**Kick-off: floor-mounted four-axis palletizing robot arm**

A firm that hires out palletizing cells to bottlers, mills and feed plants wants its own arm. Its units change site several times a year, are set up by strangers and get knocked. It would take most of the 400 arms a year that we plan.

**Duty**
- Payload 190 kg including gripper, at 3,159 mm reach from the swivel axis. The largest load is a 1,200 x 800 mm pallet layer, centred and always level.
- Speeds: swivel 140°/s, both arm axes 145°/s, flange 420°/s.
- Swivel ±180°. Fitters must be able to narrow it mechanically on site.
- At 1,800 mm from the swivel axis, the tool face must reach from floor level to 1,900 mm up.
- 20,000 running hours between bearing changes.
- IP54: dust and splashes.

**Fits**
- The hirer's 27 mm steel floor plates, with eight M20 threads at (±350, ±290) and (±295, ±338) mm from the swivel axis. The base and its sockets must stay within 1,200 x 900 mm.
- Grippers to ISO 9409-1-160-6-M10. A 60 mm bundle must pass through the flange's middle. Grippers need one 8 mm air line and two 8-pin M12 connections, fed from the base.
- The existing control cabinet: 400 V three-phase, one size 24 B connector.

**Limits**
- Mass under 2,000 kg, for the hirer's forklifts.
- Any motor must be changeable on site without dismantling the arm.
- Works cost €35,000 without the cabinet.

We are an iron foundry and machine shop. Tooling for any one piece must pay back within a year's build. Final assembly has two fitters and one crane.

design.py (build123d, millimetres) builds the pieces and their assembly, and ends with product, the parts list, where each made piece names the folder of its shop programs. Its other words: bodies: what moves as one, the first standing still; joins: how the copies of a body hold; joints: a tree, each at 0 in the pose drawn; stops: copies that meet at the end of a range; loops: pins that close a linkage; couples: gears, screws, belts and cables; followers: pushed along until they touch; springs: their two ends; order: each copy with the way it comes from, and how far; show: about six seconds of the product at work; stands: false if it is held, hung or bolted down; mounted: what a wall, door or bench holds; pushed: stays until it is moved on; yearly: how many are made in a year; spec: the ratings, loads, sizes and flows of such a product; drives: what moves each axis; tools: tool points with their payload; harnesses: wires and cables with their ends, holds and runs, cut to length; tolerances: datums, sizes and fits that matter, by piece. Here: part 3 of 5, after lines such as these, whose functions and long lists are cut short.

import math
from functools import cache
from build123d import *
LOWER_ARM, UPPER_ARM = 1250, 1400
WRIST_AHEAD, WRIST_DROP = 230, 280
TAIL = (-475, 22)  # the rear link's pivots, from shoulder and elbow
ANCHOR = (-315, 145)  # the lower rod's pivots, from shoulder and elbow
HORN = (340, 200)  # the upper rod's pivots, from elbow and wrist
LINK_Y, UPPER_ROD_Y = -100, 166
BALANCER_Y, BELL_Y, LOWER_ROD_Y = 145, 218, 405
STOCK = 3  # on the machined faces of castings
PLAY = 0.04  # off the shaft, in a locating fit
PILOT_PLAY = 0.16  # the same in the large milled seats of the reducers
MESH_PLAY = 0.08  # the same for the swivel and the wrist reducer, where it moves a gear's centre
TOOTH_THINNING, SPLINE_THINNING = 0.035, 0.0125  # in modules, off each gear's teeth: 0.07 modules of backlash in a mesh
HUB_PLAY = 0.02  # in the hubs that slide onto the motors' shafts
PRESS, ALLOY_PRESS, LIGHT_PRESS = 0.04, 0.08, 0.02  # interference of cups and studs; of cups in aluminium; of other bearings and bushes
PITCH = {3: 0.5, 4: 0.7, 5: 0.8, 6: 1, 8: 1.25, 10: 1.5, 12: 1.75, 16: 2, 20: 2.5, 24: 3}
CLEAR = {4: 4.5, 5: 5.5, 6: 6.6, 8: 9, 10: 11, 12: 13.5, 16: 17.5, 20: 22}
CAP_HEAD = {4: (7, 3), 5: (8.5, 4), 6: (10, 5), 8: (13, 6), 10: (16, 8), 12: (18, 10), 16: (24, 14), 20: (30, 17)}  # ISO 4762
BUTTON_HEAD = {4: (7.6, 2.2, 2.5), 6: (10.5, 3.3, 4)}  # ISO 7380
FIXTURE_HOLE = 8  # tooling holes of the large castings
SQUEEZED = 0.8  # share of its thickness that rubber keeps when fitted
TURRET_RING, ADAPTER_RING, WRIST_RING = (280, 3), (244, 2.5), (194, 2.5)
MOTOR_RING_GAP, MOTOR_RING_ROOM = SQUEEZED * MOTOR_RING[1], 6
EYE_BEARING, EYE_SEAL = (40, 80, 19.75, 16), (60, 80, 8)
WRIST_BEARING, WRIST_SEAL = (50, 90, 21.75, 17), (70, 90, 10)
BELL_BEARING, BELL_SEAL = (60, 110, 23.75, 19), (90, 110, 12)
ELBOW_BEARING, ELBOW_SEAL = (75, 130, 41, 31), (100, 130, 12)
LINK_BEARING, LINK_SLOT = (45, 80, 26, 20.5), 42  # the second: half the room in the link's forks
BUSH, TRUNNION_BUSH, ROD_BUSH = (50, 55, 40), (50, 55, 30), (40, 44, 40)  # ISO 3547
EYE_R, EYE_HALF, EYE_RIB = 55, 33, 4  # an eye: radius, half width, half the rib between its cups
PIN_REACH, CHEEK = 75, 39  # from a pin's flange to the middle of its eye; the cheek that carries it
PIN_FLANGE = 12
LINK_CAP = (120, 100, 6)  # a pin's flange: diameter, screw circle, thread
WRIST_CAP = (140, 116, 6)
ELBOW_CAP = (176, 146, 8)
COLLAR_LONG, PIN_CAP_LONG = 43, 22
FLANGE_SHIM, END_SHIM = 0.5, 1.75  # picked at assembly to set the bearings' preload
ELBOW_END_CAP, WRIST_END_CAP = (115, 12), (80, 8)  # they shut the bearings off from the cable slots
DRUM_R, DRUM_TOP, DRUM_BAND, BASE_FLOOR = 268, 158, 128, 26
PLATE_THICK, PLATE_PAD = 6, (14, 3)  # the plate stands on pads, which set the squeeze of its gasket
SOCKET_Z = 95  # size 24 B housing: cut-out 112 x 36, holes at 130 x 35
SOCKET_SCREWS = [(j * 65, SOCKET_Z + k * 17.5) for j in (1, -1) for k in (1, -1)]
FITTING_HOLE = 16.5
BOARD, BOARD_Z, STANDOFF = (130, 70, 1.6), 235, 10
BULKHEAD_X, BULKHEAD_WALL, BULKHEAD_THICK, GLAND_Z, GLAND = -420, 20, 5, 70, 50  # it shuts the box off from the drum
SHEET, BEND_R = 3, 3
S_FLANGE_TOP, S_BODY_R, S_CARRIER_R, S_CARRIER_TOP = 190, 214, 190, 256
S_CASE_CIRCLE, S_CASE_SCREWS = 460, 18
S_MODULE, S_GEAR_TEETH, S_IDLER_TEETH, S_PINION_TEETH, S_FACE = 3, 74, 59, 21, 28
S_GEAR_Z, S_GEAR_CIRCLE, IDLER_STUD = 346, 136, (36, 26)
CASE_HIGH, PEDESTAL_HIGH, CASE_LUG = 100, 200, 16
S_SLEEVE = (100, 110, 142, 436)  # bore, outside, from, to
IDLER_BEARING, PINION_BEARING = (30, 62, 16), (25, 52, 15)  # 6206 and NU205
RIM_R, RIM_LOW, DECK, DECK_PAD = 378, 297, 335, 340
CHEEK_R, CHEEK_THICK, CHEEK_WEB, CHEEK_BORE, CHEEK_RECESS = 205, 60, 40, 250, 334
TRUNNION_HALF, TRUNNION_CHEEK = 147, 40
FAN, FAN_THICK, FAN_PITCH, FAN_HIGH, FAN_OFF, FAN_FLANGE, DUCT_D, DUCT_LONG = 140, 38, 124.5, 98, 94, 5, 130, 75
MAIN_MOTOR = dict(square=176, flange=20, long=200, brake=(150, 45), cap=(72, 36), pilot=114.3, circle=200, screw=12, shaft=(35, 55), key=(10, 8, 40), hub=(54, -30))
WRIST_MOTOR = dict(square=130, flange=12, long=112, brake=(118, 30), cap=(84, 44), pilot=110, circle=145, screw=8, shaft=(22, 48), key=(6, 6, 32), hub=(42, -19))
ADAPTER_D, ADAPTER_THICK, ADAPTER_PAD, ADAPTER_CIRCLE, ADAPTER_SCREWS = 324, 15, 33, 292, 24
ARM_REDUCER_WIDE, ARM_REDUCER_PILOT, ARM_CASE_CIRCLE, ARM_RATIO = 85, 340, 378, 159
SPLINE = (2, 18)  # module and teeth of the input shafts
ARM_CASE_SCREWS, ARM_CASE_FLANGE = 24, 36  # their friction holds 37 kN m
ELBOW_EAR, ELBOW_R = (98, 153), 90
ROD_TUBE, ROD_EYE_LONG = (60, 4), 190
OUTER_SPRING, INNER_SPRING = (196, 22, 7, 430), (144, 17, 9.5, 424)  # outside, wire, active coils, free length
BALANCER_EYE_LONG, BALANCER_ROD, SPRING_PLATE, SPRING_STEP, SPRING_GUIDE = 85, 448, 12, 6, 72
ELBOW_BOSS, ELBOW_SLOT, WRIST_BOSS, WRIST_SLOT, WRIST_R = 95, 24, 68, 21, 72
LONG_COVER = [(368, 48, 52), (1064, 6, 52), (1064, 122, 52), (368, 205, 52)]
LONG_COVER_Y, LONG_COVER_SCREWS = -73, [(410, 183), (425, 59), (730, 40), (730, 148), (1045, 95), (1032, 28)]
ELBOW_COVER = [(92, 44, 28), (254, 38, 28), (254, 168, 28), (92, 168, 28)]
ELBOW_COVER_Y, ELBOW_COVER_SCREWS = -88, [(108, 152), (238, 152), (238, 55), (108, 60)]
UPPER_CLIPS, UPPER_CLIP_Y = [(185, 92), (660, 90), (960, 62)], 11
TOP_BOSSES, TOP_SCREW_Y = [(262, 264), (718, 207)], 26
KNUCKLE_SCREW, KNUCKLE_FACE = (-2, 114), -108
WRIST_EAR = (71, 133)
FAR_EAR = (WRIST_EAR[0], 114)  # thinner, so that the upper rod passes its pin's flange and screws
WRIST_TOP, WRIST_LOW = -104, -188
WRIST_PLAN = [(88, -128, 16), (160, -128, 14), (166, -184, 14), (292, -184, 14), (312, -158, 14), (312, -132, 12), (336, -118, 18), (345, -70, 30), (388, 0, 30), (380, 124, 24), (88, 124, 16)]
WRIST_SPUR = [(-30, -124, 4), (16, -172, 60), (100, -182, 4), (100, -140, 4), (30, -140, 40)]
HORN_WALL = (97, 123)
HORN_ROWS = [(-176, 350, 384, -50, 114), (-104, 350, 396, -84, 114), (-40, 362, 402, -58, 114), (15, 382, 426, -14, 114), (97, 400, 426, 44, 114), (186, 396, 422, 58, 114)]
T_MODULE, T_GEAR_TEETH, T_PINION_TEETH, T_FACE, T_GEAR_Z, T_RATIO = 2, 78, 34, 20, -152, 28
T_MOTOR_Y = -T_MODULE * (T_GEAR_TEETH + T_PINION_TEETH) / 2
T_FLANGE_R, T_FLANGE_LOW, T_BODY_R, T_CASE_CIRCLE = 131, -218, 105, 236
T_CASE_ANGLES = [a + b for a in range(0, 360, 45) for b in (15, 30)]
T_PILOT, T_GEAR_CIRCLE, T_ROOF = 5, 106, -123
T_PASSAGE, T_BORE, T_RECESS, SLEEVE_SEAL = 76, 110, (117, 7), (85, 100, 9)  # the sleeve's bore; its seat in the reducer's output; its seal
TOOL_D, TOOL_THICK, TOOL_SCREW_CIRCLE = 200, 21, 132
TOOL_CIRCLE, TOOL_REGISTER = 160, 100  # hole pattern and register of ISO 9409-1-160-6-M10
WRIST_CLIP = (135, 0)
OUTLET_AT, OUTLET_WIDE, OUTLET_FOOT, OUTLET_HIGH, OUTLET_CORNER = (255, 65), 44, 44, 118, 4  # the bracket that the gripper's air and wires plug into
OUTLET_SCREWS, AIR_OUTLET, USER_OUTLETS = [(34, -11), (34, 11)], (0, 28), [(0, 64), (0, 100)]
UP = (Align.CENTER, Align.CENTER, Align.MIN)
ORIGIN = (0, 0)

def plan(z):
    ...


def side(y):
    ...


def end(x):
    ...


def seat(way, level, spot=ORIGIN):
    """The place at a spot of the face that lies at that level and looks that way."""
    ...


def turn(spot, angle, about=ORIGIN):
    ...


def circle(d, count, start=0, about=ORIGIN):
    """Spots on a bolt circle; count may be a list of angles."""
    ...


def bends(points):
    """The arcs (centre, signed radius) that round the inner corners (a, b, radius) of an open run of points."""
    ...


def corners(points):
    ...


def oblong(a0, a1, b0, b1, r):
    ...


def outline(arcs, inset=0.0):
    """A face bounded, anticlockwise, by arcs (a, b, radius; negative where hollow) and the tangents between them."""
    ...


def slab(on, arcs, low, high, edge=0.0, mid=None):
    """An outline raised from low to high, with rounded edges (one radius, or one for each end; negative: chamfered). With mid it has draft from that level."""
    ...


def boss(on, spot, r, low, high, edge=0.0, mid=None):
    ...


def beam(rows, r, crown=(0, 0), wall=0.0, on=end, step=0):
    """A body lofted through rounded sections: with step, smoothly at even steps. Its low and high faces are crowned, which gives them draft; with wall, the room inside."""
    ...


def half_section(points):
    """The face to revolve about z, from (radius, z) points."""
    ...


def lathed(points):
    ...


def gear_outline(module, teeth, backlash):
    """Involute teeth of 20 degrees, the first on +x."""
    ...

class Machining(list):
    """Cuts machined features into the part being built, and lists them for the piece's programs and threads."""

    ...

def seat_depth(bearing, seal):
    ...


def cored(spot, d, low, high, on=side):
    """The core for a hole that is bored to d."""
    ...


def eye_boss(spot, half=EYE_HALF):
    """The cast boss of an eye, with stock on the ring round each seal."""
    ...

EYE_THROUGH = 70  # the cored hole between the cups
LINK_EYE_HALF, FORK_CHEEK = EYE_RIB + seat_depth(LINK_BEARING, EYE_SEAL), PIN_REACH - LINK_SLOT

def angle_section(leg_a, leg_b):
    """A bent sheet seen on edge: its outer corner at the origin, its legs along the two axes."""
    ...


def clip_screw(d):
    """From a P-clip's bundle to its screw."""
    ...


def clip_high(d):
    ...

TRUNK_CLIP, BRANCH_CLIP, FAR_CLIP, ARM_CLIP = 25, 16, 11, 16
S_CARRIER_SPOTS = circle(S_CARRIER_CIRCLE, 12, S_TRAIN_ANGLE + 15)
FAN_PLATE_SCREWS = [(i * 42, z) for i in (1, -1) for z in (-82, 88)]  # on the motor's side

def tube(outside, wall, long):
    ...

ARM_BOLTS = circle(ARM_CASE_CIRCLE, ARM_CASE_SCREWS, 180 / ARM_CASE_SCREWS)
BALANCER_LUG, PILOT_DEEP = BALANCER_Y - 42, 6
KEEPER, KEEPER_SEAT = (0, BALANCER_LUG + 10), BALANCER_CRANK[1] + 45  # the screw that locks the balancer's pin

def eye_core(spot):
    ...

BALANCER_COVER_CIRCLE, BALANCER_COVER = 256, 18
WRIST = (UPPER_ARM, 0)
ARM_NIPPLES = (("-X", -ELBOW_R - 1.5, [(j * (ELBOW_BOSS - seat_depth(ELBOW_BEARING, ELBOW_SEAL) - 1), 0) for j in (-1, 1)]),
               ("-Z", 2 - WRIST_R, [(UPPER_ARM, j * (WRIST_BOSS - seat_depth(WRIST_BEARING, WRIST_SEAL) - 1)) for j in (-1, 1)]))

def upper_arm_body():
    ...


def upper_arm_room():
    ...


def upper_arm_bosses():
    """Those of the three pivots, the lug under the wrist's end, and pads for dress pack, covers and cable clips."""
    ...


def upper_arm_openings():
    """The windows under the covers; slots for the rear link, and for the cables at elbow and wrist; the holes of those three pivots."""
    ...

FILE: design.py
@cache
def upper_arm_casting():
    with BuildPart() as casting:
        add(upper_arm_body())
        add(upper_arm_room(), mode=Mode.SUBTRACT)
        add(upper_arm_bosses())
        add(sum(upper_arm_openings(), []), mode=Mode.SUBTRACT)
    return casting.part


@cache
def make_upper_arm():
    with BuildPart() as arm, Machining("Upper arm") as cut:
        add(upper_arm_casting())
        cut.drill("+Y", 80, [(145, 105)], FIXTURE_HOLE, 20, "fixture")
        cut.drill("+Y", 70, [(470, 120), (760, 95), (1010, 65)], FIXTURE_HOLE, 20, "fixture")
        for way, level, spots in ARM_NIPPLES:
            cut.grease_way(way, level, spots, 41)
        cut.bearing_seats(ORIGIN, 0, ELBOW_BOSS, ELBOW_BEARING, ELBOW_SEAL, ELBOW_END_CAP[0] - 2 * STOCK, ALLOY_PRESS, ELBOW_END_CAP)
        cut.bearing_seats(WRIST, 0, WRIST_BOSS, WRIST_BEARING, WRIST_SEAL, WRIST_END_CAP[0] - 2 * STOCK, ALLOY_PRESS, WRIST_END_CAP)
        cut.pin_seat("-Y", LINK_Y - PIN_REACH, TAIL, LINK_CAP, EYE_SEAL[0], FORK_CHEEK)
        cut.bore("+Y", LINK_Y + PIN_REACH, [TAIL], EYE_SEAL[0], FORK_CHEEK + 1, cored=EYE_SEAL[0] - 2 * STOCK)
        cut.flat("-Y", LONG_COVER_Y, [(716, 105)], 708, 216)
        cut.flat("-Y", ELBOW_COVER_Y, [(174, 103)], 170, 140, high=10)
        cut.tap("-Y", LONG_COVER_Y, LONG_COVER_SCREWS, 6, 12)
        cut.tap("-Y", ELBOW_COVER_Y, ELBOW_COVER_SCREWS, 6, 12)
        cut.tap("-Y", UPPER_CLIP_Y, [(x, z + clip_screw(ARM_CLIP)) for x, z in UPPER_CLIPS], 6, 13)
        cut.tap("-Y", KNUCKLE_FACE, [KNUCKLE_SCREW], 8, 14)
        for x, top in TOP_BOSSES:
            cut.tap("+Z", top, [(x, -TOP_SCREW_Y), (x, TOP_SCREW_Y)], 8, 14)
    return arm.part


def arm_cover(shape, screws):
    with BuildPart() as cover:
        with BuildSketch():
            add(outline(corners(shape)))
            with Locations(*screws):
                Circle(CLEAR[6] / 2, mode=Mode.SUBTRACT)
        extrude(amount=SHEET)
    return cover.part


def make_long_cover():
    return arm_cover(LONG_COVER, LONG_COVER_SCREWS)


def make_elbow_cover():
    return arm_cover(ELBOW_COVER, ELBOW_COVER_SCREWS)


# The two rods pull on either side of the bell crank's hub and tilt it with 930 N m, so it has larger bearings than their eyes
BELL_HALF, BELL_HUB, BELL_THROUGH = EYE_RIB + seat_depth(BELL_BEARING, BELL_SEAL), 85, 98


@cache
def bell_crank_casting():
    """Drawn about the elbow; its rear arm is cranked out to the lower rod"""
    front, rear = UPPER_ROD_Y + PIN_REACH, LOWER_ROD_Y - PIN_REACH
    with BuildPart() as casting:
        add(slab(side, [(0, 0, 80), *bends([(10, -82), (104, -56, 70), (186, 66, 120), (370, 142)]), (*HORN, 64), (*ANCHOR, 64)], front - CHEEK - 10, rear + CHEEK + 10))
        add(slab(side, corners([(-5, 100, 20), (130, 112, 20), (235, 205, 14), (-5, 185, 20)]), front - 60, rear + 60), mode=Mode.SUBTRACT)
        add(slab(side, corners([(-215, 105, 20), (-90, 45, 20), (-60, 180, 20), (-215, 168, 20)]), front - 60, rear + 60), mode=Mode.SUBTRACT)
        band = corners([(-420, rear + 1, 5), (-235, rear + 1, 50), (-118, front - CHEEK, 80), (440, front - CHEEK, 5), (440, front - 1, 5), (-104, front - 1, 40), (-217, rear + CHEEK, 60), (-420, rear + CHEEK, 5)])
        add(slab(plan, band, -120, 320), mode=Mode.INTERSECT)
        add([boss(side, ORIGIN, BELL_HUB, BELL_Y - BELL_HALF + 1, BELL_Y + BELL_HALF - 1, 3), boss(side, ORIGIN, 65, BELL_Y - BELL_HALF - STOCK, BELL_Y + BELL_HALF + STOCK)])
        add([boss(side, HORN, 61, front - 10, front + STOCK), boss(side, ANCHOR, 61, rear - STOCK, rear + 10)])
        add([boss(side, ORIGIN, BELL_THROUGH / 2, BELL_Y - 60, BELL_Y + 60), cored(HORN, EYE_SEAL[0], front - CHEEK, front), cored(ANCHOR, EYE_SEAL[0], rear, rear + CHEEK)], mode=Mode.SUBTRACT)
    return casting.part


@cache
def make_bell_crank():
    with BuildPart() as bell, Machining("Bell crank") as cut:
        add(bell_crank_casting())
        cut.drill("+Y", UPPER_ROD_Y + PIN_REACH - 1, [(170, 96), (20, 212), (-35, 130), (150, 223)], FIXTURE_HOLE, CHEEK + 1, "fixture")
        cut.bearing_seats(ORIGIN, BELL_Y, BELL_HALF, BELL_BEARING, BELL_SEAL, BELL_THROUGH)
        cut.grease_way("-Z", -BELL_HUB, [(0, BELL_Y)], 38)
        cut.pin_seat("+Y", UPPER_ROD_Y + PIN_REACH, HORN, LINK_CAP, EYE_SEAL[0], CHEEK)
        cut.bore("+Y", LOWER_ROD_Y - PIN_REACH + CHEEK, [ANCHOR], EYE_SEAL[0], CHEEK + STOCK + 1, cored=EYE_SEAL[0] - 2 * STOCK)
        cut.pin_seat("-Y", LOWER_ROD_Y - PIN_REACH, ANCHOR, LINK_CAP, EYE_SEAL[0] + 1, 1)
    return bell.part


@cache
def rod_eye_body():
    """Drawn about its pin; the spigot on +x goes into the rod's tube."""
    with BuildPart() as body:
        add(eye_boss(ORIGIN))
        add(slab(side, [(0, 0, EYE_R - 4), (ROD_EYE_LONG - 34, -17, 14), (ROD_EYE_LONG - 34, 17, 14)], -29, 29, 10, mid=0))
        pocket = corners([(66, -28, 7), (150, -10, 7), (150, 10, 7), (66, 28, 7)])
        add([slab(side, pocket, -30, -14, (0, 4), mid=-30), slab(side, pocket, 14, 30, (4, 0), mid=30)], mode=Mode.SUBTRACT)
        r, spigot = ROD_TUBE[0] / 2, ROD_TUBE[0] / 2 - ROD_TUBE[1] - 0.5
        neck = [(0, ROD_EYE_LONG - 36), (r - 6, ROD_EYE_LONG - 36), (r, ROD_EYE_LONG - 18), (r, ROD_EYE_LONG), (spigot, ROD_EYE_LONG), (spigot, ROD_EYE_LONG + 16), (spigot - 4, ROD_EYE_LONG + 20), (0, ROD_EYE_LONG + 22)]
        add(Rot(0, 90, 0) * lathed(neck))
    return body.part


@cache
def make_rod_eye():
    with BuildPart() as eye, Machining("Rod eye") as cut:
        add(rod_eye_body())
        add(eye_core(ORIGIN), mode=Mode.SUBTRACT)
        cut.bearing_seats(ORIGIN, 0, EYE_HALF, EYE_BEARING, EYE_SEAL, EYE_THROUGH)
        cut.tap("+Z", EYE_R, [ORIGIN], 6, 22)
    return eye.part


def make_lower_rod_tube():
    return tube(*ROD_TUBE, LOWER_ARM - 2 * ROD_EYE_LONG)


def make_upper_rod_tube():
    return tube(*ROD_TUBE, UPPER_ARM - 2 * ROD_EYE_LONG)


# ================================================================ wrist
T_AXIS, T_MOTOR = (WRIST_AHEAD, 0), (WRIST_AHEAD, T_MOTOR_Y)
WRIST_NIPPLE = (WRIST_AHEAD + 70, 25)


@cache
def wrist_housing_casting():
    horn_face = UPPER_ROD_Y - PIN_REACH
    ear = [(0, 0, WRIST_R), *bends([(-45, -58), (26, -112, 30), (44, -178, 40), (180, -183, 10), (180, -110, 10), (112, -110, 16), (72, -10)])]
    wall = [*bends([(60, -120), (90, -170, 10), (376, -170, 10), (396, -50, 60), (430, 15, 30), (432, 150, 30), (400, 215)]), (*HORN, 62), *bends([(292, 215), (200, 150, 100), (30, 52, 12), (60, -120)])]
    with BuildPart() as casting:
        add(slab(plan, corners(WRIST_PLAN), WRIST_LOW + 2, WRIST_TOP - 1, (7, 3)))
        add(boss(plan, T_AXIS, T_FLANGE_R, WRIST_LOW - STOCK, WRIST_LOW + 30))
        add(slab(plan, oblong(WRIST_AHEAD - 62, WRIST_AHEAD + 62, T_MOTOR_Y - 64, T_MOTOR_Y + 64, 12), WRIST_TOP - 10, WRIST_TOP + STOCK))
        add([slab(side, ear, 1 - WRIST_EAR[1], -WRIST_EAR[0], 5), slab(side, ear, FAR_EAR[0], FAR_EAR[1] - 2, 5)])
        add(slab(side, corners([(22, -92, 8), (84, -160, 14), (122, -138, 8), (62, -76, 8)]), -WRIST_EAR[1] - 9, -118, (0, 5)), mode=Mode.SUBTRACT)
        add(slab(side, wall, *HORN_WALL, 5))
        add(slab(side, oblong(-100, WRIST_R + 6, -200, 150, 8), FAR_EAR[1] - 2, HORN_WALL[1] + 10, (4, 0)), mode=Mode.SUBTRACT)
        add([boss(side, ORIGIN, WRIST_R - 1, -WRIST_EAR[1] - STOCK, 13 - WRIST_EAR[1]), boss(side, ORIGIN, WRIST_R - 1, FAR_EAR[1] - 13, FAR_EAR[1] - FLANGE_SHIM + STOCK)])
        add(slab(side, corners(WRIST_SPUR), -56, -34, 3))
        add(beam(HORN_ROWS, 9, on=plan, step=30))
        add(boss(side, HORN, 61, horn_face - STOCK, HORN_WALL[1] + 1))
        # ribs on the horn's front and inside, a boss on its top and one in the ear's pocket, and the notch beside the motor's pad
        add([slab(side, corners([(376, -158, 4), (394, -158, 4), (405, -100, 30), (410, -42, 4), (390, -42, 4)]), 12, 28, 3), slab(side, oblong(412, 436, 15, 176, 8), 62, 78, 3),
             slab(side, [(190, 66, 6), (282, 146, 6)], HORN_WALL[0] - 8, HORN_WALL[0] + 6, (3, 0)), slab(side, [(256, 20, 6), (259, 124, 6)], HORN_WALL[0] - 7, HORN_WALL[0] + 6, (3, 0)),
             boss(plan, (HORN[0] + 6, 109), 9, HORN[1] + 50, HORN[1] + 69, (0, 3)), boss(side, (46, -96), 9, -WRIST_EAR[1], -110, (2, 0))])
        add(slab(plan, oblong(304, 360, -140, -115, 5), WRIST_TOP - 28, WRIST_TOP + 9, (3, 0)), mode=Mode.SUBTRACT)
        # grease room of the spur stage, and pockets inside the ears
        add([boss(plan, T_AXIS, 86, WRIST_LOW - 10, T_GEAR_Z), boss(plan, T_AXIS, 65, T_GEAR_Z + 5, T_ROOF, (0, 4))], mode=Mode.SUBTRACT)
        add(slab(plan, corners([(112, -104, 24), (316, -104, 24), (352, 0, 40), (350, 100, 24), (112, 100, 24)]), T_GEAR_Z - 6, T_GEAR_Z + T_FACE + 3, 5), mode=Mode.SUBTRACT)
        pocket = corners([(-14, -58, 7), (52, -118, 20), (80, -158, 7), (84, -100, 10), (62, -38, 8)])
        add([slab(side, pocket, -WRIST_EAR[0] - 22, -60, (5, 0)), slab(side, pocket, 60, WRIST_EAR[0] + 22, (0, 5))], mode=Mode.SUBTRACT)
        add(boss(plan, T_MOTOR, 50, T_GEAR_Z - 5, WRIST_TOP + 10, (4, 0)), mode=Mode.SUBTRACT)
        add(boss(plan, T_AXIS, SLEEVE_SEAL[0] / 2 + 2, WRIST_LOW, WRIST_TOP + 10), mode=Mode.SUBTRACT)
        add([cored(ORIGIN, WRIST_SEAL[0], -WRIST_EAR[1], WRIST_EAR[1]), cored(HORN, EYE_SEAL[0], horn_face, horn_face + CHEEK)], mode=Mode.SUBTRACT)
    return casting.part

@cache
def make_wrist_housing():
    with BuildPart() as housing, Machining("Wrist housing") as cut:
        add(wrist_housing_casting())
        cut.drill("+Z", WRIST_TOP - 1, [(100, -58), (100, 58)], FIXTURE_HOLE, 82, "fixture")
        cut.drill("+Y", HORN_WALL[1], [(160, -20), (240, -40), (300, 60)], FIXTURE_HOLE, 30, "fixture")
        cut.face("-Z", WRIST_LOW, [T_AXIS], 2 * T_FLANGE_R + 4, inner=166)
        cut.bore("-Z", WRIST_LOW, [T_AXIS], 200, T_PILOT + SQUEEZED * WRIST_RING[1], cored=172)
        cut.bore("-Z", T_ROOF, [T_AXIS], *SLEEVE_SEAL[1:], cored=SLEEVE_SEAL[0] + 4)
        cut.tap("-Z", WRIST_LOW, circle(T_CASE_CIRCLE, T_CASE_ANGLES, about=T_AXIS), 8, 18)
        cut.flat("+Z", WRIST_TOP, [T_MOTOR], 132, 134)
        cut.motor_seat(WRIST_TOP, T_MOTOR, WRIST_MOTOR)
        cut.tap("+Z", WRIST_TOP, circle(WRIST_MOTOR["circle"], 4, 45, T_MOTOR), 8, 15)
        cut.tap("+Z", WRIST_TOP - 1, [(WRIST_CLIP[0], WRIST_CLIP[1] + clip_screw(ARM_CLIP))], 6, 13)
        cut.tap("+Z", WRIST_TOP - 1, [turn(spot, 0, OUTLET_AT) for spot in OUTLET_SCREWS], 6, 13)
        cut.grease_way("+Z", WRIST_TOP - 1, [WRIST_NIPPLE], 27)
        cut.zero_hole("+Y", T_FLANGE_R, (WRIST_AHEAD, WRIST_LOW + 14))
        for way, level, ear in (("-Y", -WRIST_EAR[1], WRIST_EAR), ("+Y", FAR_EAR[1] - FLANGE_SHIM, FAR_EAR)):
            cut.pin_seat(way, level, ORIGIN, WRIST_CAP, WRIST_SEAL[0], ear[1] - ear[0])
        cut.pin_seat("-Y", UPPER_ROD_Y - PIN_REACH, HORN, LINK_CAP, EYE_SEAL[0], CHEEK, high=36)
    return housing.part


@cache
def make_outlet_bracket():
    with BuildPart() as bracket:
        extrude(side(0) * angle_section(OUTLET_FOOT, OUTLET_HIGH), OUTLET_WIDE / 2, both=True)
        fillet(bracket.edges().filter_by(Axis.X).group_by(Axis.Z)[-1] + bracket.edges().filter_by(Axis.Z).group_by(Axis.X)[-1], OUTLET_CORNER)
        plain_holes("+X", SHEET, [AIR_OUTLET, *USER_OUTLETS], FITTING_HOLE, SHEET)
        plain_holes("+Z", SHEET, OUTLET_SCREWS, CLEAR[6], SHEET)
    return bracket.part


# ================================================================ turned pieces
# A flanged pin is drawn with its flange's underside on z = 0 and its shank down.
LINK_CONES, ROD_CONES = ([PIN_REACH + way * (EYE_RIB + bearing[2]) for way in (-1, 1)] for bearing in (LINK_BEARING, EYE_BEARING))  # from the flange to the cones' backs
COLLAR_POCKET, CAP_POCKET = 21, 7
LINK_PIN_LONG, ROD_PIN_LONG = LINK_CONES[1] + COLLAR_POCKET - END_SHIM, ROD_CONES[1] + CAP_POCKET - END_SHIM
BELL_CONES = [BELL_Y + way * (EYE_RIB + BELL_BEARING[2]) for way in (-1, 1)]


def flanged_pin(piece, cap, shank, journal, above, tapped=None):
    """shank, journal: (diameter, how far down it reaches); above: steps on the flange; tapped: the end that takes an M12 screw."""
    with BuildPart() as pin, Machining(piece) as cut:
        steps = [(journal[0], -journal[1], -shank[1]), (shank[0] - PLAY, -shank[1], 0), (cap[0], 0, PIN_FLANGE), *above]
        revolve(cut.section(steps), Axis.Z)
        if tapped:
            cut.tap(tapped, steps[0][1] if tapped == "-Z" else steps[-1][2], [ORIGIN], 12, 25)
        cut.drill("+Z", PIN_FLANGE, circle(cap[1], 6, 30), CLEAR[cap[2]], PIN_FLANGE + 1)
        cut.tap("+Z", PIN_FLANGE, circle(cap[1], 2, 120), cap[2], PIN_FLANGE + 3, PIN_FLANGE + 4)  # for two screws that jack the pin out
    return pin.part


def crown(d):
    return [(d, PIN_FLANGE, PIN_FLANGE + 3)]


def stub(ear, half, bearing, seal):
    """Shank and journal of a stub pin, which is a push fit in its cone; its shoulder holds the cone in the arm's cup."""
    shank = ear[1] - half + seat_depth(bearing, seal) - bearing[2]
    return (seal[0], shank), (bearing[0], shank + bearing[2] - 1)


def make_link_pin():
    return flanged_pin("Link pin", LINK_CAP, (EYE_SEAL[0], LINK_CONES[0]), (LINK_BEARING[0], LINK_PIN_LONG), crown(80), "-Z")


def make_rod_pin():
    return flanged_pin("Rod pin", LINK_CAP, (EYE_SEAL[0], ROD_CONES[0]), (EYE_BEARING[0], ROD_PIN_LONG), crown(80), "-Z")


def make_wrist_pin():
    return flanged_pin("Wrist pin", WRIST_CAP, *stub(WRIST_EAR, WRIST_BOSS, WRIST_BEARING, WRIST_SEAL), crown(76))


def make_far_wrist_pin():
    return flanged_pin("Far wrist pin", WRIST_CAP, *stub(FAR_EAR, WRIST_BOSS, WRIST_BEARING, WRIST_SEAL), crown(76))


def make_elbow_pin():
    return flanged_pin("Elbow pin", ELBOW_CAP, *stub(ELBOW_EAR, ELBOW_BOSS, ELBOW_BEARING, ELBOW_SEAL), crown(100))


def make_bell_crank_pin():
    """The far elbow pin, with a journal outside for the bell crank"""
    near, far = (y - ELBOW_EAR[1] for y in BELL_CONES)
    above = [(BELL_SEAL[0] - PLAY, PIN_FLANGE, near), (BELL_BEARING[0], near, far + CAP_POCKET - END_SHIM)]
    return flanged_pin("Bell crank pin", ELBOW_CAP, *stub(ELBOW_EAR, ELBOW_BOSS, ELBOW_BEARING, ELBOW_SEAL), above, "+Z")


def make_trunnion_pin():
    return flanged_pin("Trunnion pin", LINK_CAP, (60, TRUNNION_CHEEK + 2.7), (TRUNNION_BUSH[0] - PLAY, TRUNNION_CHEEK + TRUNNION_BUSH[2] + 2), crown(80))


def turned(piece, outside, inside=None):
    with BuildPart() as part, Machining(piece) as cut:
        revolve(cut.section(outside, inside), Axis.Z)
    return part.part


COLLAR_WEB = 32


def make_link_collar():
    """Clamps the far cone, and carries the pin's end in the fork's far cheek."""
    return turned("Link collar", [(EYE_SEAL[0] - PLAY, 0, COLLAR_LONG)], [(LINK_BEARING[0] + PLAY, 0, COLLAR_POCKET), (CLEAR[12], COLLAR_POCKET, COLLAR_WEB), (22, COLLAR_WEB, COLLAR_LONG)])


def pin_cap(piece, bearing, seal):
    """Clamps the far cone of an overhung pin, and is the track of its seal"""
    track = seal[2] + 3
    return turned(piece, [(seal[0] - PLAY, 0, track), (seal[1] + 8, track, PIN_CAP_LONG)], [(bearing[0] + PLAY, 0, CAP_POCKET), (CLEAR[12], CAP_POCKET, PIN_CAP_LONG)])


def make_pin_cap():
    return pin_cap("Pin cap", EYE_BEARING, EYE_SEAL)


def make_bell_crank_cap():
    return pin_cap("Bell crank cap", BELL_BEARING, BELL_SEAL)


def half_shim(cap, seal):
    """Two of these slide in from the side, under the flange of a stub pin"""
    with BuildPart() as shim:
        with BuildSketch():
            Circle(cap[0] / 2)
            Circle(seal[0] / 2 + 1, mode=Mode.SUBTRACT)
            with Locations(*circle(cap[1], 6, 30)):
                Circle(CLEAR[cap[2]] / 2, mode=Mode.SUBTRACT)
            with Locations((0, 0.5)):
                Rectangle(2 * cap[0], cap[0], align=(Align.CENTER, Align.MIN), mode=Mode.INTERSECT)
        extrude(amount=FLANGE_SHIM)
    return shim.part


def make_elbow_shim():
    return half_shim(ELBOW_CAP, ELBOW_SEAL)


def make_wrist_shim():
    return half_shim(WRIST_CAP, WRIST_SEAL)


def make_balancer_pin():
    """Goes in and comes out between the lower arm's legs, and leads grease to the eye's bush"""
    r, middle = BUSH[0] / 2, BALANCER_Y - BALANCER_LUG
    with BuildPart() as pin, Machining("Balancer pin") as cut:
        revolve(cut.section([(BUSH[0] - PLAY, 0, 2 * middle + 3)]), Axis.Z)
        cut.grease_way("-Z", 0, [ORIGIN], middle - 1)
        cut.drill("-Y", -r, [(0, middle)], 4, r)
        cut.tap("-Y", -r, [(0, KEEPER[1] - BALANCER_LUG)], 8, 13)
        cut.tap("-Z", 0, [(0, 14)], 8, 16)  # for a puller
    return pin.part


SPRING_PLATE_WEB = 24


def make_spring_plate():
    outside = [(OUTER_SPRING[0] + 4, -SPRING_PLATE, 0), (OUTER_SPRING[0] - 2 * OUTER_SPRING[1] - 2, 0, SPRING_STEP), (INNER_SPRING[0] - 2 * INNER_SPRING[1] - 2, SPRING_STEP, SPRING_GUIDE)]
    web = SPRING_GUIDE - SPRING_PLATE_WEB
    return turned("Spring plate", outside, [(60, -SPRING_PLATE, web), (CLEAR[20], web, SPRING_GUIDE)])


def make_balancer_rod():
    with BuildPart() as rod, Machining("Balancer rod") as cut:
        Cylinder(ROD_BUSH[0] / 2, BALANCER_ROD, align=UP)
        cut.tap("-Z", 0, [ORIGIN], 20, 36)
        cut.tap("+Z", BALANCER_ROD, [ORIGIN], 20, 36)
        cut.drill("-X", -ROD_BUSH[0] / 2, [(0, BALANCER_ROD - 62)], 10, ROD_BUSH[0])  # for a tommy bar; it never reaches the bush
    return rod.part


def make_balancer_cover():
    with BuildPart() as cover, Machining("Balancer cover") as cut:
        revolve(cut.section([(230 - 0.1, -6, 0), (296, 0, BALANCER_COVER), (210, BALANCER_COVER, BALANCER_COVER + 8)]), Axis.Z)
        cut.drill("+Z", BALANCER_COVER, circle(BALANCER_COVER_CIRCLE, 8, 22.5), CLEAR[10], BALANCER_COVER + 1)
    return cover.part


ADAPTER_STEP, ADAPTER_SPIGOT = ADAPTER_THICK + STOCK, CHEEK_WEB + 4
ADAPTER_NIPPLE = (0, 103)


@cache
def motor_adapter_casting():
    with BuildPart() as casting:
        add(boss(plan, ORIGIN, ADAPTER_D / 2 + STOCK, -STOCK, ADAPTER_STEP, mid=-STOCK))
        add(boss(plan, ORIGIN, CHEEK_BORE / 2 + STOCK + 1, -ADAPTER_SPIGOT - STOCK, -STOCK, mid=-STOCK))
        add(slab(plan, oblong(-95, 95, -95, 95, 22), ADAPTER_THICK, ADAPTER_PAD + STOCK, mid=ADAPTER_THICK))
        add(boss(plan, ORIGIN, 108, -ADAPTER_SPIGOT - STOCK - 1, -STOCK, (0, 8), mid=-ADAPTER_SPIGOT - STOCK - 1), mode=Mode.SUBTRACT)
        add(boss(plan, ORIGIN, 46, -STOCK - 1, ADAPTER_PAD + 4, mid=ADAPTER_PAD + 4), mode=Mode.SUBTRACT)
    return casting.part


@cache
def make_motor_adapter():
    outside = [(CHEEK_BORE - PLAY, -ADAPTER_SPIGOT, 0), (ADAPTER_D, 0, ADAPTER_THICK), (262, ADAPTER_THICK, ADAPTER_STEP), (260, ADAPTER_STEP, ADAPTER_PAD)]
    pilot, step = MAIN_MOTOR["pilot"], ADAPTER_PAD - MOTOR_RING_GAP
    inside = [(100, -ADAPTER_SPIGOT, ADAPTER_PAD - 8), (pilot, ADAPTER_PAD - 8, step), (pilot + MOTOR_RING_ROOM, step, ADAPTER_PAD)]
    with BuildPart() as adapter, Machining("Motor adapter") as cut:
        add(motor_adapter_casting())
        revolve(cut.section(outside, inside, 0.5), Axis.Z, mode=Mode.INTERSECT)
        cut.drill("+Z", ADAPTER_THICK, circle(ADAPTER_CIRCLE, 4), FIXTURE_HOLE, ADAPTER_THICK + 1, "fixture")  # afterwards opened for the screws
        cut.drill("+Z", ADAPTER_THICK, circle(ADAPTER_CIRCLE, ADAPTER_SCREWS), CLEAR[12], ADAPTER_THICK + 1)
        cut.tap("+Z", ADAPTER_PAD, circle(MAIN_MOTOR["circle"], 4, 45), 12, 23)
        cut.grease_way("+Z", ADAPTER_STEP, [ADAPTER_NIPPLE], 30)
    return adapter.part


def motor_socket():
    """Hub and bore of what sits on a main motor's shaft, from the motor's face."""
    return (MAIN_MOTOR["hub"][0], -68, -7), (MAIN_MOTOR["shaft"][0] + HUB_PLAY, -MAIN_MOTOR["shaft"][1] - 3, -7)


def make_input_shaft():
    """Couples an arm motor to its reducer"""
    hub, socket = motor_socket()
    with BuildPart() as shaft, Machining("Input shaft") as cut:
        revolve(cut.section([(SPLINE[0] * (SPLINE[1] + 2), -135, -100), (30, -100, hub[1]), hub], [(0, -135, socket[1]), socket]), Axis.Z)
        cut.teeth(*SPLINE, -135, -100, SPLINE_THINNING)
        cut.keyway(MAIN_MOTOR, -53, -7)
    return shaft.part


def make_swivel_pinion():
    hub, socket = motor_socket()
    low, tip = S_GEAR_Z - DECK_PAD - PEDESTAL_HIGH, -PEDESTAL_HIGH - PINION_BEARING[2]
    outside = [(PINION_BEARING[0] + LIGHT_PRESS, tip, -PEDESTAL_HIGH), (30, -PEDESTAL_HIGH, low), (S_MODULE * (S_PINION_TEETH + 2), low, low + S_FACE + 2), (42, low + S_FACE + 2, hub[1]), hub]
    with BuildPart() as pinion, Machining("Swivel pinion") as cut:
        revolve(cut.section(outside, [(0, tip, socket[1]), socket]), Axis.Z)
        cut.teeth(S_MODULE, S_PINION_TEETH, low, low + S_FACE + 2)
        cut.keyway(MAIN_MOTOR, -53, -7)
    return pinion.part


def centre_gear(piece, module, teeth, wide, pilot, bore, screw_circle, screw):
    with BuildPart() as gear, Machining(piece) as cut:
        revolve(cut.section([(module * (teeth + 2), 0, wide)], [(pilot, 0, 3), (bore, 3, wide)]), Axis.Z)
        cut.drill("+Z", wide, circle(screw_circle, 6), CLEAR[screw], wide + 1)
        cut.teeth(module, teeth, 0, wide)
    return gear.part


def make_swivel_gear():
    return centre_gear("Swivel gear", S_MODULE, S_GEAR_TEETH, S_FACE, 156, 116, S_GEAR_CIRCLE, 8)


def make_wrist_gear():
    return centre_gear("Wrist gear", T_MODULE, T_GEAR_TEETH, T_FACE, 119, 94, T_GEAR_CIRCLE, 5)


IDLER_SEAT = (S_FACE / 2 - IDLER_BEARING[2], S_FACE / 2 + IDLER_BEARING[2])  # the two bearings lie evenly under the teeth


def make_idler():
    (low, high), hub = IDLER_SEAT, IDLER_BEARING[1] + 24
    outside = [(hub, low, 0), (S_MODULE * (S_IDLER_TEETH + 2), 0, S_FACE), (hub, S_FACE, high + 4)]
    with BuildPart() as idler, Machining("Idler") as cut:
        revolve(cut.section(outside, [(IDLER_BEARING[1] - LIGHT_PRESS, low, high), (IDLER_BEARING[1] - 8, high, high + 4)]), Axis.Z)
        cut.teeth(S_MODULE, S_IDLER_TEETH, 0, S_FACE)
    return idler.part


def make_idler_stud():
    collar, top = (S_GEAR_Z - DECK_PAD + z for z in IDLER_SEAT)
    with BuildPart() as stud, Machining("Idler stud") as cut:
        revolve(cut.section([(IDLER_STUD[0] + PRESS, -IDLER_STUD[1], 0), (40, 0, collar), (IDLER_BEARING[0], collar, top - 0.5)]), Axis.Z)
        cut.tap("+Z", top - 0.5, [ORIGIN], 12, 20)
    return stud.part


def make_wrist_pinion():
    low = T_GEAR_Z - WRIST_TOP - 1
    high = low + T_FACE + 2
    with BuildPart() as pinion, Machining("Wrist pinion") as cut:
        revolve(cut.section([(T_MODULE * (T_PINION_TEETH + 2), low, high), (WRIST_MOTOR["hub"][0], high, -8)], [(WRIST_MOTOR["shaft"][0] + HUB_PLAY, low, -8)]), Axis.Z)
        cut.teeth(T_MODULE, T_PINION_TEETH, low, high)
        cut.keyway(WRIST_MOTOR, low, -8)
    return pinion.part


SLEEVE_STEP = (105.4, 4)  # for the O-ring at each end


def make_swivel_sleeve():
    (bore, outside, low, high), (d, step) = S_SLEEVE, SLEEVE_STEP
    long = high - low
    with BuildPart() as sleeve, Machining("Swivel sleeve") as cut:
        revolve(cut.section([(d, 0, step), (outside, step, long - step), (d, long - step, long)], [(bore, 0, long)], 0.5), Axis.Z)
    return sleeve.part


def make_wrist_sleeve():
    """Turns with the flange: its foot is pressed into the reducer's output up to the collar, and its seal runs above the grease, on a hard track"""
    collar, top = T_FACE_Z + T_RECESS[1], WRIST_TOP - 2
    outside = [(T_RECESS[0] - 1, collar - 4, collar), (T_BORE + PRESS, collar, collar + 13), (SLEEVE_SEAL[0] + 2, collar + 13, top - 25), (SLEEVE_SEAL[0], top - 25, top)]
    with BuildPart() as sleeve, Machining("Wrist sleeve") as cut:
        revolve(cut.section(outside, [(T_PASSAGE + 2, collar - 4, collar + 66), (T_PASSAGE, collar + 66, top)], 1.5), Axis.Z)
    return sleeve.part


TOOL_SCREW_ANGLES = [a + b for a in range(0, 360, 60) for b in (18, 42)]
TOOL_SCREW_SEAT = 10


def make_tool_flange():
    """Drawn from the tool face up."""
    with BuildPart() as flange, Machining("Tool flange") as cut:
        revolve(cut.section([(TOOL_D, 0, TOOL_THICK), (T_RECESS[0] - PLAY, TOOL_THICK, TOOL_THICK + 2.8)], [(TOOL_REGISTER, 0, TOOL_THICK + 2.8)]), Axis.Z)
        cut.drill("-Z", 0, circle(TOOL_SCREW_CIRCLE, TOOL_SCREW_ANGLES), CLEAR[8], TOOL_THICK + 1)
        cut.face("-Z", TOOL_SCREW_SEAT, circle(TOOL_SCREW_CIRCLE, TOOL_SCREW_ANGLES), 15, TOOL_SCREW_SEAT + 1)
        cut.tap("-Z", 0, circle(TOOL_CIRCLE, 6), 10, TOOL_THICK + 4)
        cut.drill("-Z", 0, circle(TOOL_CIRCLE, 1, 30), 10, 12, "ream")
        cut.zero_hole("+Y", TOOL_D / 2, (0, TOOL_THICK / 2))
    return flange.part


# ================================================================ bought pieces
def revolved(points):
    with BuildPart() as part:
        revolve(half_section(points), Axis.Z)
    return part.part


def ring(bore, outside, long):
    return tube(outside, (outside - bore) / 2, long)


def threads(way, level, spots, d, deep, male=False, pitch=None):
    """The threads of a bought unit, from a face into it; a male one stands out of the face."""
    return [{"male": male, "d": d, "pitch": pitch or PITCH[d], "from": seat(way, level, spot).position,
             "to": (seat(way, level, spot) * Pos(0, 0, deep if male else -deep)).position} for spot in spots]


def plain_holes(way, level, spots, d, deep):
    add([seat(way, level, spot) * Pos(0, 0, -deep) * Solid.make_cylinder(d / 2, deep) for spot in spots], mode=Mode.SUBTRACT)


def socket_screw(d, long, head, key, high):
    with BuildPart() as screw:
        revolve(half_section([(0, -long), (d / 2 - 0.5, -long), (d / 2, 0.5 - long), (d / 2, 0), *head, (0, high)]), Axis.Z)
        with BuildSketch(plan(high)):
            RegularPolygon(key / 2, 6, major_radius=False)
        extrude(amount=-0.55 * high, mode=Mode.SUBTRACT)
    return screw.part


@cache
def cap_screw(d, long):
    head, key = CAP_HEAD[d]
    return socket_screw(d, long, [(head / 2, 0), (head / 2, 0.9 * d), (0.44 * head, d)], key, d)


def headless_screw(d, long):
    with BuildPart() as screw:
        revolve(half_section([(0, -long), (d / 2 - 1, -long), (d / 2, 1 - long), (d / 2, 0), (0, 0)]), Axis.Z)
        with BuildSketch():
            RegularPolygon(d / 4, 6, major_radius=False)
        extrude(amount=-d / 2, mode=Mode.SUBTRACT)
    return screw.part


@cache
def button_screw(d, long):
    head, high, key = BUTTON_HEAD[d]
    return socket_screw(d, long, [(head / 2, 0), (head / 2, 0.15 * high), (0.45 * head, 0.45 * high), (0.25 * head, high)], key, high)


def raceway(bearing, z):
    """The radius of a tapered roller bearing's outer raceway."""
    return bearing[1] / 2 - 0.19 * (bearing[1] - bearing[0]) + z * math.tan(math.radians(14))


def bearing_cup(bearing):
    r, wide = bearing[1] / 2, bearing[3]
    return revolved([(raceway(bearing, 0), 0), (r - 1.5, 0), (r, 1.5), (r, wide), (raceway(bearing, wide), wide)])


def bearing_cone(bearing):
    r, wide, top = bearing[0] / 2, bearing[2], bearing[3] - 1
    rib = raceway(bearing, top) - 6.5
    return revolved([(r, 1.75), (r + 5, 1.75), (r + 5, 4), (raceway(bearing, 2.5) - 0.04, 2.5), (raceway(bearing, top) - 0.04, top), (rib, top + 1.5), (rib, wide), (r + 1.5, wide), (r, wide - 1.5)])


def shaft_seal(seal):
    """With its lip spread to the shaft's size"""
    r, h, w = seal[0] / 2, (seal[1] - seal[0]) / 2, seal[2]
    shell = [(0.93, 0), (1, 0.1), (1, 0.9), (0.93, 1), (0.72, 1), (0.72, 0.28)]
    lip = [(0.3, 0.28), (0.36, 0.88), (0.23, 0.95), (0, 0.72), (0.22, 0.28), (0.22, 0)]
    return revolved([(r + a * h, b * w) for a, b in shell] + [(r + a * w, b * w) for a, b in lip])


def bearing_ring(bearing, outer):
    bore, outside, wide = bearing
    mid = bore + 0.32 * (outside - bore)
    r0, r1 = (mid / 2 + 0.04, outside / 2) if outer else (mid / 2, bore / 2)
    corner = 0.6 if outer else -0.6
    return revolved([(r0, 0), (r1 - corner, 0), (r1, 0.6), (r1, wide - 0.6), (r1 - corner, wide), (r0, wide)])


def bush(size):
    """A wrapped bush has its own oversize, for a seat of H7; fitted, it leaves a shaft of f7 its play."""
    return ring(size[0] + 0.05, size[1] + LIGHT_PRESS, size[2])


def o_ring(size):
    with BuildPart() as seal:
        Torus(sum(size) / 2, size[1] / 2)
    return seal.part


def end_cap(size):
    r, wide = size[0] / 2, size[1]
    return revolved([(0, 0), (r - 0.8, 0), (r, 1), (r, wide), (r - 2.5, wide), (r - 2.5, 2), (0, 2)])


def nut(d, flats, high, collar=0):
    with BuildPart() as part:
        with BuildSketch():
            RegularPolygon(flats / 2, 6, major_radius=False)
        extrude(amount=high)
        if collar:
            Cylinder(0.45 * flats, collar, align=UP)
        plain_holes("-Z", 0, [ORIGIN], d, high + collar)
    return part.part


def make_grease_nipple():
    with BuildPart() as nipple:
        revolve(half_section([(0, -5.5), (3, -5.5), (3, 3), (2.45, 4.4), (2.45, 5.8), (3.25, 6.8), (3.25, 7.9), (1.6, 10.5), (0, 10.5)]), Axis.Z)
        with BuildSketch():
            RegularPolygon(3.5, 6, major_radius=False)
        extrude(amount=3)
    return nipple.part


def p_clip(d):
    with BuildPart() as clip:
        with BuildSketch(side(0)):
            with Locations((0, clip_high(d))):
                Circle(clip_high(d) - 0.1)
            Rectangle(clip_screw(d) + 7.5, 2.2, align=Align.MIN)
            with Locations((0, clip_high(d))):
                Circle(d / 2, mode=Mode.SUBTRACT)
        extrude(amount=7.5, both=True)
        plain_holes("+Z", 2.2, [(clip_screw(d), 0)], 6.4, 2.2)
    return clip.part


def make_standoff():
    with BuildPart() as standoff:
        with BuildSketch():
            RegularPolygon(3.5, 6, major_radius=False)
        extrude(amount=STANDOFF)
        Cylinder(2, PLATE_THICK, align=(Align.CENTER, Align.CENTER, Align.MAX))
        plain_holes("+Z", STANDOFF, [ORIGIN], 4, 8)
    return standoff.part


SOCKET_INSIDE = 20  # where the wires leave its inserts


def make_controller_socket():
    """Stands on the plate's outside, its inserts through the plate."""
    with BuildPart() as socket:
        add(slab(plan, oblong(-70, 70, -22.5, 22.5, 4), 0, 4))
        add(slab(plan, oblong(-60, 60, -21, 21, 5), 4, 28, (0, 1)))
        add(slab(plan, oblong(-56, 56, -17, 17, 3), 14, 28), mode=Mode.SUBTRACT)
        add(slab(plan, oblong(-55, 55, -17, 17, 3), -PLATE_THICK - SOCKET_INSIDE, 0))
        with Locations(plan(14)):
            with GridLocations(15, 9, 7, 3):
                Cylinder(1.5, 9, align=UP)
        plain_holes("+Z", 4, [(y, z - SOCKET_Z) for y, z in SOCKET_SCREWS], CLEAR[4], 4)
    return socket.part


def air_fitting():
    with BuildPart() as fitting:
        with BuildSketch():
            RegularPolygon(9.5, 6, major_radius=False)
        extrude(amount=6)
        Cylinder(8, 36)
        Cylinder(2.5, 36, mode=Mode.SUBTRACT)
    return fitting.part


def buffer(d, high, stud, long):
    return revolved([(0, -long), (stud / 2, -long), (stud / 2, 0), (d / 2, 0), (d / 2, high - 3), (d / 2 - 3, high), (0, high)])


def dowel(d, long):
    return revolved([(0, 0), (d / 2 - 0.5, 0), (d / 2, 1.5), (d / 2, long - 1.5), (d / 2 - 0.5, long), (0, long)])


def rod_stud(long):
    return revolved([(0, -long), (9, -long), (10, 1 - long), (10, -1), (9, 0), (0, 0)])


USER_NECK, USER_THREAD, USER_PLUG = 18, 9, (28, 28)  # the plug: height and nose


def make_user_socket():
    """A sealed feed-through: it stands on its panel, with a socket in front, and its neck and a plug's thread behind."""
    back = -USER_NECK - USER_THREAD
    with BuildPart() as socket:
        with BuildSketch():
            RegularPolygon(9.5, 6, major_radius=False)
        extrude(amount=4)
        revolve(half_section([(0, back), (6, back), (6, -USER_NECK), (8, -USER_NECK), (8, 2), (7.5, 2), (7.5, 15), (6, 15), (6, 6), (4, 6), (4, 14), (0, 14)]), Axis.Z)
    return socket.part


def make_user_plug():
    high, nose = USER_PLUG
    with BuildPart() as plug:
        revolve(half_section([(6, 0), (7.5, 0), (7.5, 13), (6.5, 14), (7, 16), (7, high + 5), (5, high + 7), (0, high + 7), (0, USER_THREAD + 1), (6, USER_THREAD + 1)]), Axis.Z)
        add(boss(end, (0, high), 5, 0, nose, (0, 1.5)))
    return plug.part


def make_trunk_gland():
    r, outer = TRUNK_CLIP / 2, GLAND / 2 + 1.5
    with BuildPart() as gland:
        with BuildSketch():
            RegularPolygon(outer + 0.5, 6, major_radius=False)
            Circle(GLAND / 2 - 2, mode=Mode.SUBTRACT)
        extrude(amount=7)
        revolve(half_section([(r + 6, -13), (GLAND / 2, -13), (GLAND / 2, 1), (outer, 1), (outer, 22), (outer - 4, 28), (r + 2, 28), (r, 20), (r, 0)]), Axis.Z)
    return gland.part


# ---------------------------------------------------------------- servo motors: face on z = 0, shaft down, sockets on +y
def power_socket(motor):
    return "+Y", motor["square"] / 2 + 12, (0, motor["long"] - (2 if motor is MAIN_MOTOR else 24))


def encoder_socket(motor):
    return "+Y", motor["cap"][0] / 2 + 4, (0, motor["long"] + motor["brake"][1] + motor["cap"][1] / 2)


MOTOR_BOSSES = [(x, FAN_HIGH + z) for x, z in FAN_PLATE_SCREWS]


@cache
def motor_stator(main):
    motor = MAIN_MOTOR if main else WRIST_MOTOR
    half, long, flange = motor["square"] / 2, motor["long"], motor["flange"]
    notch = motor["circle"] / 2 * math.sqrt(0.5) - 1.15 * motor["screw"]
    way, level, spot = power_socket(motor)
    with BuildPart() as stator:
        add(slab(plan, oblong(-half, half, -half, half, 10), 0, long, (0, 3)))
        for angle in range(0, 360, 90):
            add(slab(plan, oblong(notch, half + 20, notch, half + 20, motor["screw"]), flange, long + 1).rotate(Axis.Z, angle), mode=Mode.SUBTRACT)
            add(slab(end, oblong(-half, half, flange + 20, long - 38, 3), half - 4, half + 1).rotate(Axis.Z, angle), mode=Mode.SUBTRACT)
        add(boss(plan, ORIGIN, (motor["pilot"] - PLAY) / 2, -5, 0))
        add(slab(side, oblong(-24, 24, spot[1] - 23, spot[1] + 23, 5), half - 8, level, (0, 2)))
        add(boss(side, spot, 11.5, level, level + 14))
        screw_heads(long, [(i * (half - 8), j * (notch - 8)) for i in (1, -1) for j in (1, -1)])
        if main:
            add([boss(side, at, 7, half - 2, FAN_OFF) for at in MOTOR_BOSSES])
            plain_holes("+Y", FAN_OFF, MOTOR_BOSSES, 6, 14)
        plain_holes("+Z", flange, circle(motor["circle"], 4, 45), CLEAR[motor["screw"]], flange)
        plain_holes("+Z", long, [ORIGIN], motor["shaft"][0] + 0.1, long + 5)
        plain_holes("+Z", long - 20, [ORIGIN], 0.6 * motor["square"] + 1, long - 40)
    return stator.part


def key_outline(motor):
    wide, _, long = motor["key"]
    low = 4 - motor["shaft"][1]
    return [(0, low + wide / 2, wide / 2), (0, low + long - wide / 2, wide / 2)]


def motor_rotor(motor):
    r, drum, long = motor["shaft"][0] / 2, 0.3 * motor["square"], motor["long"]
    disc, top = motor["brake"][0] / 2 - 14, long + motor["brake"][1]
    with BuildPart() as rotor:
        revolve(half_section([(0, -motor["shaft"][1]), (r - 1, -motor["shaft"][1]), (r, 1 - motor["shaft"][1]), (r, 20.1), (drum, 20.1), (drum, long - 20.1), (r, long - 20.1),
                              (r, long + 3), (disc, long + 3), (disc, long + 8), (6, long + 8), (6, top + 6), (24, top + 6), (24, top + 8), (0, top + 8)]), Axis.Z)
        add(slab(end, key_outline(motor), r - 0.6 * motor["key"][1], r + 1), mode=Mode.SUBTRACT)
    return rotor.part


def motor_key(motor):
    r, high = motor["shaft"][0] / 2, motor["key"][1]
    with BuildPart() as key:
        add(slab(end, key_outline(motor), r - 0.6 * high, r + 0.4 * high))
    return key.part


def screw_heads(level, spots):
    """The M4 screws that hold a motor's covers."""
    add([boss(plan, spot, CAP_HEAD[4][0] / 2, level - 1, level + 4) for spot in spots])
    plain_holes("+Z", level + 4, spots, CAP_HEAD[4][1], 2)


def motor_brake(motor):
    r, low = motor["brake"][0] / 2, motor["long"]
    high = low + motor["brake"][1]
    with BuildPart() as brake:
        revolve(half_section([(r - 12, low), (r, low), (r, high - 12), (r - 2, high - 10), (r - 11, high - 10), (r - 13, high - 2), (r - 16, high), (7, high), (7, low + 8.3), (r - 12, low + 8.3)]), Axis.Z)
        screw_heads(high - 10, circle(2 * r - 13, 8, 22.5))
    return brake.part


def motor_encoder(motor):
    r, low = motor["cap"][0] / 2, motor["long"] + motor["brake"][1]
    way, level, spot = encoder_socket(motor)
    with BuildPart() as encoder:
        add(slab(plan, [(0, 0, r)] if motor is MAIN_MOTOR else oblong(-r, r, -r, r, 16), low, low + motor["cap"][1], (0, 5)))
        add(slab(side, oblong(-13, 13, spot[1] - 12, spot[1] + 12, 3), r - 8, level))
        add(boss(side, spot, 6, level, level + 9))
        screw_heads(low + motor["cap"][1], circle(2 * r - 19 if motor is MAIN_MOTOR else 2 * r, 4, 45))
        plain_holes("-Z", low, [ORIGIN], 52, 14)
    return encoder.part


MAIN_PLUG, WRIST_PLUG, ENCODER_PLUG = (65, 26, 50), (42, 17, 35), 40  # an angled plug: height, radius and nose


def angled_plug(size):
    high, r, nose = size
    with BuildPart() as plug:
        revolve(half_section([(11.5, 0), (17, 0), (17, 22), (14, 24), (14, high), (0, high), (0, 15), (11.5, 15)]), Axis.Z)
        with Locations((0, 0, high)):
            Sphere(r, rotation=(0, 0, 180))
        add(boss(end, (0, high), 12, 0, nose, (0, 3)))
    return plug.part


def make_encoder_plug():
    return revolved([(6, 0), (8, 0), (8, 14), (7, 15), (7, 30), (4.5, ENCODER_PLUG), (0, ENCODER_PLUG), (0, 10), (6, 10)])


def motor_threads(motor):
    way, level, spot = power_socket(motor)
    return threads(way, level, [spot], 23, 14, True, 1) + (threads("+Y", FAN_OFF, MOTOR_BOSSES, 6, 14) if motor is MAIN_MOTOR else [])


def encoder_threads(motor):
    way, level, spot = encoder_socket(motor)
    return threads(way, level, [spot], 12, 9, True, 1)


# ---------------------------------------------------------------- cycloidal reducers
# Grease goes in by a nipple on the motor's side, through the cycloid stage and the main bearings, and out by a plug in the far end of the case.
S_DRAIN, ARM_DRAIN = seat("+X", 250, (0, 168)), seat("-Y", 1 - CHEEK_R, (0, -73))
T_DRAIN = Rot(0, 0, -56) * seat("+X", T_BODY_R, (0, -240))


def drain_port(place, deep):
    add(place * lathed([(0, 0), (0, -deep), (3, -deep), (3, -10), (4, -10), (4, 0)]), mode=Mode.SUBTRACT)


def drain_thread(place):
    return [{"male": False, "d": 8, "pitch": 1, "from": place.position, "to": (place * Pos(0, 0, -10)).position}]


def make_swivel_reducer_case():
    r, pilot = S_CARRIER_R + 0.1, S_BODY_R - PILOT_PLAY / 2
    with BuildPart() as case:
        revolve(half_section([(r, 138), (S_BODY_R - 1, 138), (pilot, 139), (pilot, DRUM_TOP), (250, DRUM_TOP), (250, S_FLANGE_TOP - 2), (248, S_FLANGE_TOP),
                              (246, 210), (242, 214), (232, 214), (232, 246), (r, 246), (r, 225), (r + 10, 225), (r + 10, 160), (r, 160)]), Axis.Z)
        scallop = slab(plan, [(S_CASE_CIRCLE / 2, 0, 16), (S_CASE_CIRCLE / 2 + 30, 0, 20)], S_FLANGE_TOP, 250)
        with PolarLocations(0, S_CASE_SCREWS, 10):
            add(scallop, mode=Mode.SUBTRACT)
        plain_holes("+Z", S_FLANGE_TOP, circle(S_CASE_CIRCLE, S_CASE_SCREWS, 10), CLEAR[16], S_FLANGE_TOP - DRUM_TOP)
        drain_port(S_DRAIN, 52)
    return case.part


def make_swivel_reducer_carrier():
    r, low, top = S_CARRIER_R - MESH_PLAY / 2, S_SLEEVE[2], S_CARRIER_TOP
    inner, floor = TURRET_RING[0] / 2, top - SQUEEZED * TURRET_RING[1]
    groove = [(inner + 4, top), (inner + 4, floor), (inner, floor), (inner, top)]  # holds the O-ring while the turret is lowered
    with BuildPart() as carrier:
        revolve(half_section([(56, 138), (r, 138), (r, 160.1), (r + 10, 160.1), (r + 10, 224.9), (r, 224.9), (r, top - 1), (r - 1, top), *groove, (78.1, top),
                              (78.1, 160), (S_SLEEVE[1] / 2 + 0.1, 160), (S_SLEEVE[1] / 2 + 0.1, low), (50, low), (52, 139)]), Axis.Z)
        plain_holes("+Z", top, S_CARRIER_SPOTS, 16, 34)
    return carrier.part

def make_swivel_reducer_input():
    with BuildPart() as shaft:
        revolve(half_section([(58, 160.1), (77.98, 160.1), (77.98, S_GEAR_Z + 2), (77, S_GEAR_Z + 3), (58, S_GEAR_Z + 3)]), Axis.Z)
        plain_holes("+Z", S_GEAR_Z + 3, circle(S_GEAR_CIRCLE, 6), 8, 20)
    return shaft.part


def make_arm_reducer_case():
    """The arm reducers are drawn from the carrier's face, with the motor above it."""
    w, pilot, flange = ARM_REDUCER_WIDE, (ARM_REDUCER_PILOT - PILOT_PLAY) / 2, ARM_CASE_FLANGE - ARM_REDUCER_WIDE
    with BuildPart() as case:
        revolve(half_section([(0, -w - 5), (pilot - 1, -w - 5), (pilot, -w - 4), (pilot, -w), (CHEEK_R - 1, -w), (CHEEK_R - 1, flange - 2), (CHEEK_R - 3, flange), (179, flange), (179, -6), (164.1, -6),
                              (164.1, -20), (170.1, -20), (170.1, -62), (164.1, -62), (164.1, -80.1), (0, -80.1)]), Axis.Z)
        plain_holes("-Z", -w, ARM_BOLTS, CLEAR[12], ARM_CASE_FLANGE)
        drain_port(ARM_DRAIN, 42)
    return case.part


def make_arm_reducer_carrier():
    r, inner, floor = CHEEK_BORE / 2, ADAPTER_RING[0] / 2, -6
    groove = [(r + 0.5, 0), (r, -0.5), (r, floor), (inner, floor), (inner, floor + 1.8), (inner - 8, floor + 1.8), (inner - 8, floor)]  # the O-ring clings to its inner wall
    with BuildPart() as carrier:
        revolve(half_section([(30.1, -80), (164, -80), (164, -61.9), (170, -61.9), (170, -20.1), (164, -20.1), (164, -2), (160, 0), *groove, (24, floor), (24, -24.9), (30.1, -24.9)]), Axis.Z)
        plain_holes("+Z", 0, circle(ADAPTER_CIRCLE, ADAPTER_SCREWS), 12, 26)
    return carrier.part


def make_arm_reducer_sun():
    with BuildPart() as sun:
        add(boss(plan, ORIGIN, 30, -80, -25))
        extrude(plan(-66) * gear_outline(*SPLINE, -0.05), 41, dir=(0, 0, 1), mode=Mode.SUBTRACT)
        plain_holes("+Z", -25, [ORIGIN], SPLINE[0] * (SPLINE[1] - 1), 41)
    return sun.part


T_FACE_Z = TOOL_THICK - WRIST_DROP  # the wrist reducer's output face


def make_wrist_reducer_case():
    pilot = 100 - MESH_PLAY / 2
    with BuildPart() as case:
        revolve(half_section([(92.1, T_FACE_Z + 2), (T_BODY_R - 2, T_FACE_Z + 2), (T_BODY_R, T_FACE_Z + 4), (T_BODY_R, T_FLANGE_LOW), (T_FLANGE_R - 1, T_FLANGE_LOW), (T_FLANGE_R, T_FLANGE_LOW + 1),
                              (T_FLANGE_R, WRIST_LOW - 1), (T_FLANGE_R - 1, WRIST_LOW), (pilot, WRIST_LOW), (pilot, WRIST_LOW + T_PILOT), (92.1, WRIST_LOW + T_PILOT),
                              (92.1, -200), (97.1, -200), (97.1, -240), (92.1, -240)]), Axis.Z)
        plain_holes("-Z", T_FLANGE_LOW, circle(T_CASE_CIRCLE, T_CASE_ANGLES), CLEAR[8], WRIST_LOW - T_FLANGE_LOW)
        drain_port(T_DRAIN, 15)
    return case.part


def make_wrist_reducer_carrier():
    recess = [(T_BORE / 2, T_FACE_Z + T_RECESS[1]), (T_RECESS[0] / 2, T_FACE_Z + T_RECESS[1]), (T_RECESS[0] / 2, T_FACE_Z)]
    with BuildPart() as carrier:
        revolve(half_section([*recess, (92, T_FACE_Z), (92, -239.9), (97, -239.9), (97, -200.1), (92, -200.1), (92, WRIST_LOW + 3), (59.6, WRIST_LOW + 3),
                              (59.6, -200), (64.1, -200), (64.1, -215), (59.6, -215), (59.6, -238), (T_BORE / 2, -238)]), Axis.Z)
        plain_holes("-Z", T_FACE_Z, circle(TOOL_SCREW_CIRCLE, TOOL_SCREW_ANGLES), 8, 18)
    return carrier.part
